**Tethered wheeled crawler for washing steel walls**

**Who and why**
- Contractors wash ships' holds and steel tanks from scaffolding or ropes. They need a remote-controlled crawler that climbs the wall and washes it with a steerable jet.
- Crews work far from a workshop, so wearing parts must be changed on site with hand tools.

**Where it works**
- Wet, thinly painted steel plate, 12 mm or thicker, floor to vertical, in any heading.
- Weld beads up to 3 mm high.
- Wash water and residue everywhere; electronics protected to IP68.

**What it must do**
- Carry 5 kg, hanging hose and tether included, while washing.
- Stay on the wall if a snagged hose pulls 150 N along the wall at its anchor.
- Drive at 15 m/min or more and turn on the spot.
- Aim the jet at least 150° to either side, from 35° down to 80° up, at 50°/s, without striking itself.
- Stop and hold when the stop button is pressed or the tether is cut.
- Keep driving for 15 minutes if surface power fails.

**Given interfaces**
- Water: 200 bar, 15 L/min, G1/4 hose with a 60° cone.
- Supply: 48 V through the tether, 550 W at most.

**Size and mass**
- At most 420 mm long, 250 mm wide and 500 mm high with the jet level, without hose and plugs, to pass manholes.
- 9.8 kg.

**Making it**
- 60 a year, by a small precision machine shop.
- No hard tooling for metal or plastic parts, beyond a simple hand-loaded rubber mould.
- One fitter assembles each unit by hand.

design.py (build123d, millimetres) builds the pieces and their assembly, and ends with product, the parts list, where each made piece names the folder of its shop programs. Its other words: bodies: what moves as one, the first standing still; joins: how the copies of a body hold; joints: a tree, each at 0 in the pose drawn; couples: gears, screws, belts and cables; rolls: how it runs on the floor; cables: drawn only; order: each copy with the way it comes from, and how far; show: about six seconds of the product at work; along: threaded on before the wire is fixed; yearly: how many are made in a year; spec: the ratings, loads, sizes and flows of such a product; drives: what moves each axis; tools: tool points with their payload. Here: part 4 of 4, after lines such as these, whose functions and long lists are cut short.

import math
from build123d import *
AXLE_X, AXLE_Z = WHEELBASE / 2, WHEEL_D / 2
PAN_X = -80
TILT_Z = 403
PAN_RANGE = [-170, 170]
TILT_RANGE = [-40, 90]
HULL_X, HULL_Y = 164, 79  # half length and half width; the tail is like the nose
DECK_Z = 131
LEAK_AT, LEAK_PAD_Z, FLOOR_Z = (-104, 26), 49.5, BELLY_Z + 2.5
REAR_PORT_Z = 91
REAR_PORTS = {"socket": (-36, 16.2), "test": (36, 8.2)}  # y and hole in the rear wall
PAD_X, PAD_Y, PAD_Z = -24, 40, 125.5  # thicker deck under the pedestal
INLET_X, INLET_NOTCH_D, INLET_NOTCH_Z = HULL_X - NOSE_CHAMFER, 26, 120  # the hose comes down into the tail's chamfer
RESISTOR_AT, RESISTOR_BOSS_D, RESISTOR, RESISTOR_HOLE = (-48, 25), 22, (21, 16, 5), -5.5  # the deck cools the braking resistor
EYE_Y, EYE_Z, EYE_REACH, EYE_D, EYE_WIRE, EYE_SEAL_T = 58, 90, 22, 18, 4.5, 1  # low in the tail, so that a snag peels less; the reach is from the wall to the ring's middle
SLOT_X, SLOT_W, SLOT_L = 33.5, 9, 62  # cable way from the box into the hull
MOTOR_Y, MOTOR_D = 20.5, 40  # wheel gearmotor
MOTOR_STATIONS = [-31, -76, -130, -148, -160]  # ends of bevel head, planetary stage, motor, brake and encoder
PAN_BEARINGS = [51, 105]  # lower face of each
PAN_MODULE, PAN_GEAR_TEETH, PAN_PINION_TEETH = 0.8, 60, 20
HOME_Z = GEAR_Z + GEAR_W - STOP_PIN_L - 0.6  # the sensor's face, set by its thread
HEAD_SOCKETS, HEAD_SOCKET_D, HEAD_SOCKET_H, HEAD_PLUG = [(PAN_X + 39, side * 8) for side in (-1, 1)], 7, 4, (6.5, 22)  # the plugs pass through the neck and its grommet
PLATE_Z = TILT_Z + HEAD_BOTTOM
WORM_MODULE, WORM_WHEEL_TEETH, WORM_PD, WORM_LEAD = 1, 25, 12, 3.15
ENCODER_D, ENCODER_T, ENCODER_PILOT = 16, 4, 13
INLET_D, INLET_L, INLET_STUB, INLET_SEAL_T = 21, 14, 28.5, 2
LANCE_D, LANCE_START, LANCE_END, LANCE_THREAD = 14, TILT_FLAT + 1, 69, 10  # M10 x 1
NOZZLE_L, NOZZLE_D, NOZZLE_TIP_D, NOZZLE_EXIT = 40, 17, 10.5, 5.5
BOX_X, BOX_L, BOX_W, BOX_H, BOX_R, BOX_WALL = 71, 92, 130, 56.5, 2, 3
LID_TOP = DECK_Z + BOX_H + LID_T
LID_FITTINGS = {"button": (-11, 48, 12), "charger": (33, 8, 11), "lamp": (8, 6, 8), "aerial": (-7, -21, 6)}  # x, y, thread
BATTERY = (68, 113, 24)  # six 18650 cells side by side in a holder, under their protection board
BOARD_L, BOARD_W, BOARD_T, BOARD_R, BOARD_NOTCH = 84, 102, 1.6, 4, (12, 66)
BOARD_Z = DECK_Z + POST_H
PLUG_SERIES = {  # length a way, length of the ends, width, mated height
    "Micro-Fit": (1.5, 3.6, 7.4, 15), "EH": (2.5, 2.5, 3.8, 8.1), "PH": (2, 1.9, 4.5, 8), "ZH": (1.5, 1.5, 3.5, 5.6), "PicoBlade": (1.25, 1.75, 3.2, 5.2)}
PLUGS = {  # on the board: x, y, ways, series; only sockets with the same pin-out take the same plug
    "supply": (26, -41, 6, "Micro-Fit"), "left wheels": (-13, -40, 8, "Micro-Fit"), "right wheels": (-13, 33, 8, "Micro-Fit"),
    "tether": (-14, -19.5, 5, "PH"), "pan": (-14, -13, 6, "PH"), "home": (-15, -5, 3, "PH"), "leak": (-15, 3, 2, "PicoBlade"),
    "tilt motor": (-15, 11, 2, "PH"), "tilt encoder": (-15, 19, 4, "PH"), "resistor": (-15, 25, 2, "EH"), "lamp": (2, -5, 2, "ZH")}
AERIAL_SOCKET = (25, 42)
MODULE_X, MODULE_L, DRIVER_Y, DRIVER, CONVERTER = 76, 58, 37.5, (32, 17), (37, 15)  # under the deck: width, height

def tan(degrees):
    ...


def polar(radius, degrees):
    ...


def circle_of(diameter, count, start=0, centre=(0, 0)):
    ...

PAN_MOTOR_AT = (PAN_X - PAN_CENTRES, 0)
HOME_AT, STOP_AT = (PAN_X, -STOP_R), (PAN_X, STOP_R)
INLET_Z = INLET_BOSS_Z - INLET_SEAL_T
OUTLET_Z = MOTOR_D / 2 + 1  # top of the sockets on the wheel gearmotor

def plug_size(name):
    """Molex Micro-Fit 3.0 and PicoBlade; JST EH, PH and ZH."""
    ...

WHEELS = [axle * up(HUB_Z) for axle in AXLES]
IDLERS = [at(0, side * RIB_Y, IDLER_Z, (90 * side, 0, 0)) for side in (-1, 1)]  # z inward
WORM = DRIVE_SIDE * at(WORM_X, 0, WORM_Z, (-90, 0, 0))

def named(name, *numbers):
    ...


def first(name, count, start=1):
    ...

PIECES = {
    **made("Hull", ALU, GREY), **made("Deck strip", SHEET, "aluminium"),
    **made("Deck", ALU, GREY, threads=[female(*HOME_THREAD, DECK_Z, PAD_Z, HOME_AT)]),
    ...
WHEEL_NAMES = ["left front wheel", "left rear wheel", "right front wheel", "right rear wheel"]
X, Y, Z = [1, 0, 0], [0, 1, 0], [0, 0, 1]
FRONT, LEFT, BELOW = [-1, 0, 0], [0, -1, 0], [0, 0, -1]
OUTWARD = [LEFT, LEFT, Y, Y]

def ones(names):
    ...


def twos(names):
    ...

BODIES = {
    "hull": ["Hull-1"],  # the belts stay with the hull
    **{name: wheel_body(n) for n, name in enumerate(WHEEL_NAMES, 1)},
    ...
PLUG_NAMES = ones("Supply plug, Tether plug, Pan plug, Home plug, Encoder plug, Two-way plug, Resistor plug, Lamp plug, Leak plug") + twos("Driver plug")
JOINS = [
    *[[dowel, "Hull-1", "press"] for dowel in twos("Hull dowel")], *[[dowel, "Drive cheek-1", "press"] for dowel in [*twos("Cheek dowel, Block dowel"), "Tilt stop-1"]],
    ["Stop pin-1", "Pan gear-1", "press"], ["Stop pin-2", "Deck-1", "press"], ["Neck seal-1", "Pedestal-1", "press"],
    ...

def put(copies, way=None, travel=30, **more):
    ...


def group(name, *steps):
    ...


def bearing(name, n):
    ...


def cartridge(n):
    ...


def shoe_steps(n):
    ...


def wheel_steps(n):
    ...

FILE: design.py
def drive_steps(side):
    """The belt lies slack until its idler is pushed down; the torque arm's bolt goes in once the axle has aligned the gearmotor."""
    front, rear = 2 * side - 1, 2 * side
    return [group(f"gearmotor {side}", put([f"Wheel {part}-{side}" for part in ("gearhead", "output", "motor", "brake", "encoder")]),
                  put(f"Arm buffer-{front}", BELOW), put(f"Arm buffer-{rear}", Z), put(f"Arm sleeve-{side}", Z)), put(f"@gearmotor {side}", Z, 70),
            group(f"belt {side}", put(named("Pulley", front, rear)), put(f"Belt-{side}", in_place="wound")), put(f"@belt {side}", Z, 70),  # an endless belt, laid round them
            *[step for n in (front, rear) for step in (cartridge(n), put(f"@cartridge {n}", OUTWARD[n - 1], 90), put(first("Carrier screw", 4, 4 * n - 3), OUTWARD[n - 1]))],
            put(f"Axle circlip-{4 + side}", OUTWARD[4 - rear], 10), put(f"Arm washer-{side}", Z, 40), put(f"Arm bolt-{side}", Z, 60),
            group(f"idler {side}", put([f"Idler stud-{side}", f"Idler roller-{side}"]), put(f"Idler washer-{side}", OUTWARD[front]), put(f"Idler nut-{side}", OUTWARD[front])),
            put(f"@idler {side}", Z, 40)]


PEDESTAL_STEPS = [
    group("neck", put("Neck-1"), put(bearing("Pan", 2), Z, 100), put("Pan spacer-1", BELOW, 110), put(bearing("Pan", 1), BELOW, 60), put("Slot grommet-1", LEFT)),
    group("gear", put("Pan gear-1"), put("Stop pin-1", BELOW)),
    group("pedestal", put("Pedestal-1"), put("Neck seal-1", BELOW, 130), put("@neck", BELOW, 200), put("Pan circlip-1", BELOW, 60),
          put("Gear circlip-1", BELOW, 40), put("Head key-1", X, 8), put("@gear", BELOW, 40), put("Gear circlip-2", BELOW))]
BOX_STEPS = [
    group("frame", put("Battery frame-1"), put("Battery pad-1", BELOW), put("Battery-1", BELOW)),
    group("board", put("Controller board-1"), put(PLUG_NAMES, Z)),
    group("lid", put("Lid-1"), put("Lid seal-1", BELOW), put(ones("Power button, Charging socket, Status lamp, Aerial"), Z), put(ones("Button nut, Charging nut, Lamp nut, Aerial nut"), BELOW))]

HEAD_STEPS = [
    group("tilt shaft", put("Tilt shaft-1"), put("Encoder magnet-1", LEFT)),
    group("worm", put("Worm-1"), put(bearing("Worm", 1), BELOW), put("Worm spacer-1", BELOW), put(bearing("Worm", 2), BELOW), put("Worm circlip-1", BELOW)),
    group("swivel cheek", put("Swivel cheek-1"), put(bearing("Tilt", 2), LEFT)),
    group("riser", put("Riser-1"), put("Pipe clip-1", Z)),
    *[group(f"cover {n}", put(f"Cheek cover-{n}"), put(first("Cover insert", 2, 2 * n - 1), BELOW)) for n in (1, 2)],
    group("head", put("Drive cheek-1"), put([*twos("Cheek dowel"), "Tilt stop-1"], Y), put(twos("Block dowel"), LEFT), put(bearing("Tilt", 1), Y), put("@tilt shaft", Y, 60), put("@swivel cheek", Y, 60),
          put("Head key-2", X, 8), put("Worm wheel-1", LEFT), put("Tilt circlip-1", LEFT), put("Worm block-1", LEFT, 40), put(twos("Block screw"), LEFT, 40), put("Tilt encoder-1", LEFT),
          put("@worm", BELOW, 17 * WORM_LEAD, lead=WORM_LEAD, at=list(WORM.position)), put(ones("Tilt motor, Tilt motor shaft"), BELOW), put(twos("Tilt motor screw"), BELOW),
          put(ones("Tilt union, Tilt union rotor"), Y), put("@riser", BELOW, 70), put("Clip screw-1", Y),
          put("Head plate-1", BELOW, 220), put(first("Cheek screw", 4), BELOW, 40), put("Head tray-1", BELOW, 200), put(first("Tray screw", 3), BELOW),
          put("@cover 1", LEFT), put("@cover 2", Y), put(first("Cover screw", 4), BELOW, 40), put("Sealing ring-1", FRONT, 60), put("Lance-1", FRONT, 70), put("Nozzle O-ring-1", FRONT),
          group("nozzle", put("Nozzle-1"), put("Orifice-1", X)), put("@nozzle", FRONT))]
TOP_STEPS = [  # the head's plugs go down the neck ahead of the riser, and into their sockets before the pedestal is set down
    group("turret", put("@pedestal"), put("@head", Z, 210), put(twos("Dog screw"), X, 70)),
    group("pan union", put(ones("Pan union, Pan union rotor")), put("Union O-ring-1", Z)),
    group("supply line", put("Supply pipe-1"), put("Inlet block-1", X), put("Banjo eye-1", FRONT), put("Inlet seal-1", Z, 40)),
    group("deck", put("Deck-1"), put(["Stop pin-2", *twos("Locating sleeve")], Z), put([*twos("Wheel driver"), "Converter-1"], BELOW), put(first("Module screw", 6), Z),
          put("Braking resistor-1", BELOW), put("Resistor screw-1", BELOW), put("Motor O-ring-1", BELOW), put(ones("Pan motor, Pan motor shaft"), BELOW, 50), put(first("Pan motor screw", 4), Z),
          put("Pan pinion-1", Z), put("Pinion screw-1", [*polar(-1, 180 / PAN_PINION_TEETH), 0]), put("Home sensor-1", BELOW, 40), put("Screw seal-5", BELOW), put("Sensor nut-1", BELOW),
          put(twos("Head socket"), BELOW), put(twos("Head socket nut"), Z), put(twos("Head plug"), Z), put("@turret", Z, 40), put(first("Screw seal", 4), BELOW), put(first("Pedestal screw", 4), BELOW),
          put("@pan union", BELOW, 50), put("Banjo seal-1", BELOW), put("@supply line", BELOW, 40), put("Banjo seal-2", BELOW), put("Banjo bolt-1", BELOW), put("Inlet nut-1", Z),
          put("Battery pad-2", Z), put("Box seal-1", Z), put("Rear box-1", Z), put(first("Box screw", 4), BELOW), put("Hull seal-1", BELOW, 80),
          *[step for side, out in ((1, LEFT), (2, Y)) for step in (put(f"Deck strip-{side}", out), put(first("Strip screw", 4, 4 * side - 3), out))])]
ORDER = [
    put("Hull-1"), put(twos("Hull dowel"), Z), put(ones("Tether socket, Test valve"), X), put(ones("Socket nut, Valve nut"), FRONT, 18),
    put(twos("Eye seal"), X), put(twos("Eye"), X), put(twos("Eye nut"), FRONT, 18),
    put("Leak sensor-1", Z, 70), put("Sensor screw-1", Z, 70), *drive_steps(1), *drive_steps(2),
    *PEDESTAL_STEPS, *HEAD_STEPS, *BOX_STEPS, *TOP_STEPS, put("@deck", Z, 70), put(first("Hull screw", 8), Z, 40),
    put("@frame", Z, 70), put("@board", Z, 40), put(first("Board screw", 4), Z, 70), put("@lid", Z), put(first("Lid screw", 4), Z),
    group("left panel", put("Left panel-1"), put(twos("Panel insert"), Y), put("Panel gasket-1", Y, 50)), put("@left panel", LEFT, 50),
    group("right panel", put("Right panel-1"), put("Panel gasket-2", LEFT, 50)), put("@right panel", Y, 50), put(twos("Panel screw"), Y, 60),
    *[step for n in (1, 2, 3, 4) for step in shoe_steps(n)], *[step for n in (1, 2, 3, 4) for step in wheel_steps(n)],
]


# ---------------------------------------------------------------- Cables
def unit(vector):
    return [round(c, 4) for c in Vector(vector).normalized()]


def laid(d, corners, body="hull"):
    """Points and directions along straight runs whose corners are bent at 3.4 diameters."""
    corners = [Vector(c) for c in corners]
    points = [(corners[0], corners[1] - corners[0])]
    for before, corner, after in zip(corners, corners[1:], corners[2:]):
        into, out = (corner - before).normalized(), (after - corner).normalized()
        lead = 3.4 * d * tan(into.get_angle(out) / 2)
        points += [(corner - into * lead, into), (corner + out * lead, out)]
    points += [(corners[-1], corners[-1] - corners[-2])]
    points = [p for p, before in zip(points, [None] + points) if not before or (p[0] - before[0]).length > 0.3]
    return [[body, [round(c, 2) for c in point], unit(way)] for point, way in points]


def cable(d, finish, *runs):
    return {"d": d, "finish": f"{finish} rubber", "through": [point for run in runs for point in run]}


def plug_top(name):
    return BOX_X + PLUGS[name][0], PLUGS[name][1], BOARD_Z + BOARD_T + plug_size(name)[2]


def from_board(name, d, slot_y, floor):
    """Up from a plug, over the board's edge and down through the slot in the deck."""
    x, y, z = plug_top(name)
    return [(x, y, z), (x, y, z + 3.4 * d), (SLOT_X, slot_y, z + 3.4 * d), (SLOT_X, slot_y, floor)]


def from_lid(fitting, length, name, *corners):
    x, y, thread = LID_FITTINGS[fitting]
    return [(BOX_X + x, y, LID_TOP - length), *corners, plug_top(name)]


MODULE_FRONT, MODULE_REAR, LANE_Z = MODULE_X - MODULE_L / 2, MODULE_X + MODULE_L / 2, 108.5


def wheel_cables(side, plug):
    """The leads turn in the tail and run forward over the gearhead, long enough to lift the deck 100."""
    runs = [cable(3.6, "black", laid(3.6, from_board(plug, 3.6, side * 28.5, 116.5) + [(MODULE_FRONT, side * 28.5, 116.5)]))]
    for station, d, y, z, turn, lane in ((2, 3.6, 50, 114, 138, MOTOR_Y), (3, 2.2, 46, 119, 131, 26), (4, 2.6, 42, 124, 124, 31)):  # motor, brake, encoder
        x = AXLE_X + MOTOR_STATIONS[station] + 6
        path = [(MODULE_REAR, y, z), (turn, y, z), (turn, lane, LANE_Z)]
        path += [(x + 22, lane, LANE_Z)] * (lane != MOTOR_Y) + [(x, MOTOR_Y, LANE_Z), (x, MOTOR_Y, AXLE_Z + OUTLET_Z)]
        runs += [cable(d, "grey", laid(d, [(x, side * y, z) for x, y, z in path]))]
    return runs


HEAD_CABLE_D, COIL_R = 2.4, 23


def head_cables(plug, side, slot_y, tail):
    """From the board to a socket in the deck; from its plug through a slack coil of one and a half turns, and the neck."""
    d, x, (socket_x, socket_y) = HEAD_CABLE_D, PAN_X + side * 1.4, HEAD_SOCKETS[side > 0]
    high, radius, lane = DECK_Z + 41 + 1.5 * side, COIL_R + side * 1.5, 107.5
    to_socket = from_board(plug, d, slot_y, lane) + [(socket_x + 22, socket_y, lane), (socket_x, socket_y, lane), (socket_x, socket_y, PAD_Z - 8)]
    to_coil = [(socket_x, socket_y, DECK_Z + HEAD_SOCKET_H + HEAD_PLUG[1]), (socket_x, socket_y, high), (PAN_X + radius * 0.8, radius * 0.8, high)]
    coil = [["hull" if k < 6 else "head", [round(c, 2) for c in (*circle_of(2 * radius, 1, angle, (PAN_X, 0))[0], high - 0.85 * k)], unit(polar(1, angle + 90))]
            for k, angle in enumerate(range(90, 570, 45))]
    low = high - 9
    rising = [(PAN_X - radius, -6, low), (PAN_X - radius, -radius - 1, low), (x, -radius - 1, low), (x, -5.35, low), (x, -5.35, PLATE_Z + 4.6), (x, -26, PLATE_Z + 4.6)]
    return [cable(d, "black", laid(d, to_socket)), cable(d, "black", laid(d, to_coil), coil, laid(d, rising + tail, "head"))]


SOCKET_X, SOCKET_Y, PACK_X = HULL_X - 18, REAR_PORTS["socket"][0], BOX_X - BATTERY[0] / 2
LAMP_LEAD_X = PLUG_SERIES[PLUGS["lamp"][3]][0] / 2

# Rails: 48 V 12 A at peak from the tether socket to the converter. 24 V 25 A from the converter to the battery pack, whose changeover feeds the board.
#   Motor rail, 20.6 A at peak: 25 A fuse, stop relay (40 A) with precharge, and a chopper that switches the braking resistor in above 27 V.
#   Logic rail: a 2 A fuse of its own, and 3.3 V 0.5 A from the board's regulator.
# Stop button: on the surface box; its loop runs through the tether and the tether cable to the relay's coil and to the wheel drivers' safe torque off,
#   which drops the brakes whatever the rail's voltage. If the tether's 48 V fails, the pack carries on; if the tether is cut, the robot stays braked and reports by radio.
# Wheel motors (4.4 A rated, 9.2 A peak), their brakes (0.3 A) and encoders: a wheel driver each, by three cables; motor rail, CAN and stop loop reach it from a driver plug.
# Pan motor (limited to 0.8 A) and encoder: H-bridge and timer input on the board, by the pan cable. Home and leak sensor: inputs, a cable each.
# Tilt motor (limited to 0.8 A): H-bridge on the board, by a head socket and one of the cables in the neck. Tilt encoder: serial input, by the other.
# Braking resistor, status lamp and aerial: their plugs on the board. Power button and charging socket: the pack's on/off and charging inputs; the charger is outside.
CABLES = [
    cable(4, "red", laid(4, [(MODULE_REAR, 14.5, 116), (124, 14.5, 116), (124, 14.5, 81), (124, -66, 81), (149.5, -66, REAR_PORT_Z), (149.5, SOCKET_Y - 6, REAR_PORT_Z)])),
    cable(3.4, "blue", laid(3.4, from_board("tether", 3.4, -16, 101) + [(2, -16, 101), (2, 9, 101), (40, 9, 101), (56, 9, 107), (129, 9, 107),
                                                                 (129, 9, 80), (129, SOCKET_Y, REAR_PORT_Z), (SOCKET_X, SOCKET_Y, REAR_PORT_Z)])),
    cable(3.6, "red", laid(3.6, [(MODULE_FRONT, 16, 116), (SLOT_X - 2, 16, 116), (SLOT_X - 2, 16, DECK_Z + 3), (PACK_X, 16, DECK_Z + 10)])),
    cable(3.6, "red", laid(3.6, [(PACK_X, -22.5, DECK_Z + 9), (SLOT_X - 2, -22.5, DECK_Z + 16), (SLOT_X - 2, -22.5, 190.5), (60, -33, 190.5), (*plug_top("supply")[:2], 190.5), plug_top("supply")])),
    *wheel_cables(-1, "left wheels"), *wheel_cables(1, "right wheels"),
    cable(3.4, "black", laid(3.4, from_board("pan", 3.4, -11.5, 106.5) + [(-20, -13.5, 104), (-62, -13.5, 104), (-88, -16, 98),
                                                                  (PAN_MOTOR_AT[0], -28, 90), (PAN_MOTOR_AT[0], -28, 61.5), (PAN_MOTOR_AT[0], -14, 61.5)])),
    cable(2, "black", laid(2, from_board("home", 2, -6.5, 111.5) + [(5, -6.5, 111.5), (-20, -18, 116), (-62, -18, 116), (-76, -33, 112),
                                                                (-80, -34, 99), (*HOME_AT, 99), (*HOME_AT, DECK_Z + HOME_Z - 26)])),
    cable(2, "black", laid(2, from_board("leak", 2, 1, 105) + [(15, 1, 105), (-20, 13, 102), (-70, 14, 102), (-100, LEAK_AT[1], 102), (-135, LEAK_AT[1], 102), (-135, LEAK_AT[1], 64),
                                                                  (LEAK_AT[0] + 16, LEAK_AT[1], 64), (LEAK_AT[0] + 16, LEAK_AT[1], LEAK_PAD_Z + 2.5)])),
    cable(2, "red", laid(2, from_board("resistor", 2, 23.2, 111.6) + [(10, 23.2, 111.6), (-10, RESISTOR_AT[1], 117.5), (RESISTOR_AT[0] + RESISTOR[0] / 2, RESISTOR_AT[1], 117.5)])),
    *head_cables("tilt motor", -1, 5.5, [(-100, -30, 331), (-100, -24, 348), (-72, -22, 342)]),
    *head_cables("tilt encoder", 1, 10.5, [(-106, -40, 350), (-106, -40, TILT_Z), (PAN_X - ENCODER_D / 2, -40, TILT_Z)]),
    cable(1.6, "black", laid(1.6, [(BOX_X + LID_FITTINGS["button"][0] - 6, 48, 180), (44, 48, 180), (30, 32.5, 178), (30, 32.5, 146), (PACK_X, 32.5, 143)])),
    *[cable(1, colour, laid(1, [(x + side, y, z) for x, y, z in from_lid("lamp", 14, "lamp", (BOX_X + 8, 6, 177), (BOX_X + 2, -5, 174))])) for side, colour in ((-LAMP_LEAD_X, "red"), (LAMP_LEAD_X, "black"))],
    cable(2, "red", laid(2, [(BOX_X + 33, 8, LID_TOP - 12), (BOX_X + 33, 8, 176), (BOX_X + 15, 16, 176), (BOX_X + 2, 15, 182), (SLOT_X - 2, 15, 182), (SLOT_X - 2, 15, 152), (PACK_X, 15, 147)])),
    cable(1.2, "grey", laid(1.2, [(BOX_X - 7, -21, LID_TOP - 8), (BOX_X - 7, -21, 182), (BOX_X - 2, -12, 185), (BOX_X + 20, 0, 187), (BOX_X + AERIAL_SOCKET[0], AERIAL_SOCKET[1], 175),
                                  (BOX_X + AERIAL_SOCKET[0], AERIAL_SOCKET[1], BOARD_Z + BOARD_T + 1.2)])),
]

JET_FORCE = 50  # 15 L/min at 200 bar, on steel only: without the magnets' pull, 26 N at the nozzle tips it
NOZZLE_TIP = [PAN_X - LANCE_END - NOZZLE_L, 0, TILT_Z]
product = {
    "name": "Four-wheeled magnetic crawler with pan-tilt jet nozzle",
    "yearly": 60,
    "pieces": PIECES,
    "bodies": BODIES,
    "joins": JOINS,
    "joints": [
        *[{"name": name, "type": "hinge", "on": "hull", "moves": name, "at": list(wheel.position), "axis": LEFT} for name, wheel in zip(WHEEL_NAMES, WHEELS)],
        *[{"name": name, "type": "hinge", "on": "hull", "moves": name, "at": list(idler.position), "axis": LEFT} for name, idler in zip(("left idler", "right idler"), IDLERS)],
        {"name": "pan", "type": "hinge", "on": "hull", "moves": "head", "at": [PAN_X, 0, DECK_Z + PAN_BEARINGS[1]], "axis": Z, "range": PAN_RANGE},
        {"name": "pinion", "type": "hinge", "on": "hull", "moves": "pinion", "at": [*PAN_MOTOR_AT, DECK_Z], "axis": Z},
        {"name": "tilt", "type": "hinge", "on": "head", "moves": "nozzle", "at": [PAN_X, 0, TILT_Z], "axis": Y, "range": TILT_RANGE},
        {"name": "worm", "type": "hinge", "on": "head", "moves": "worm", "at": list(WORM.position), "axis": Z}],
    "couples": [
        *[{"follows": WHEEL_NAMES[2 * side - 2], "drive": WHEEL_NAMES[2 * side - 1], "between": first("Pulley", 2, 2 * side - 1), "belt": f"Belt-{side}"} for side in (1, 2)],
        *[{"follows": name, "drive": WHEEL_NAMES[2 * side - 1], "between": [f"Idler roller-{side}", f"Pulley-{2 * side}"], "belt": f"Belt-{side}", "crossed": True}
          for side, name in ((1, "left idler"), (2, "right idler"))],
        {"follows": "pinion", "drive": "pan", "ratio": -PAN_GEAR_TEETH / PAN_PINION_TEETH, "between": ["Pan pinion-1", "Pan gear-1"]},
        {"follows": "worm", "drive": "tilt", "ratio": WORM_WHEEL_TEETH, "between": ["Worm-1", "Worm wheel-1"]}],
    "rolls": {"along": FRONT, "wheels": [[name, f"Tyre-{n}"] for n, name in enumerate(WHEEL_NAMES, 1)]},
    # A side asks 9 N m to climb a wall with payload and jet. To turn on the spot it asks 12 on wet steel, 17 at friction 0.7 and 24 at 0.98; on a floor an eighth more.
    "drives": [  # 0.245 N m x 80 x 0.78 gives 15, and 32 at peak current
        *[{"joint": WHEEL_NAMES[2 * side - 1], "by": [f"Wheel gearhead-{side}", f"Wheel output-{side}"], "rated": 15, "peak": 32, "speed": 252, "brake": True} for side in (1, 2)],
        {"joint": "pan", "by": ["Pan motor-1", "Pan motor shaft-1"], "rated": 4, "peak": 8, "speed": 60},
        {"joint": "tilt", "by": ["Tilt motor-1", "Tilt motor shaft-1"], "rated": 3, "peak": 5, "speed": 60}],
    "tools": [{"on": "Hull-1", "at": [HULL_X + EYE_REACH, 0, EYE_Z], "payload_kg": 5}],  # hose and tether hang on the eyes
    "cables": CABLES,
    "order": ORDER,
    "show": [
        {"move": {"roll": 200, "pan": 60, "tilt": -30}, "seconds": 1.5}, {"move": {"roll": 400, "pan": -60, "tilt": 10}, "seconds": 2},
        {"move": {"roll": 550, "pan": 110, "tilt": 85}, "seconds": 2.5}, {"move": {"pan": 0, "tilt": 0}, "seconds": 1.8}],
    "spec": {
        "grams": 9800, "volts": 48, "watts": 550, "ip": 68,  # hull and box are sealed; pedestal and head are wet and drain
        "mates": [["Inlet block-1", "G1/4"]],
        "flows": [{"of": "water", "bar": 200, "in": [INLET_X, 0, INLET_Z + INLET_STUB - 2], "out": [NOZZLE_TIP[0] + 2, 0, TILT_Z], "bore": 1.2}],
        "loads": [{"on": "Nozzle-1", "newtons": JET_FORCE, "way": X, "at": NOZZLE_TIP}, {"on": "Eye-1", "newtons": 150, "way": X},
                  {"on": "Shoe A-1", "newtons": 400, "way": BELOW}]},
}
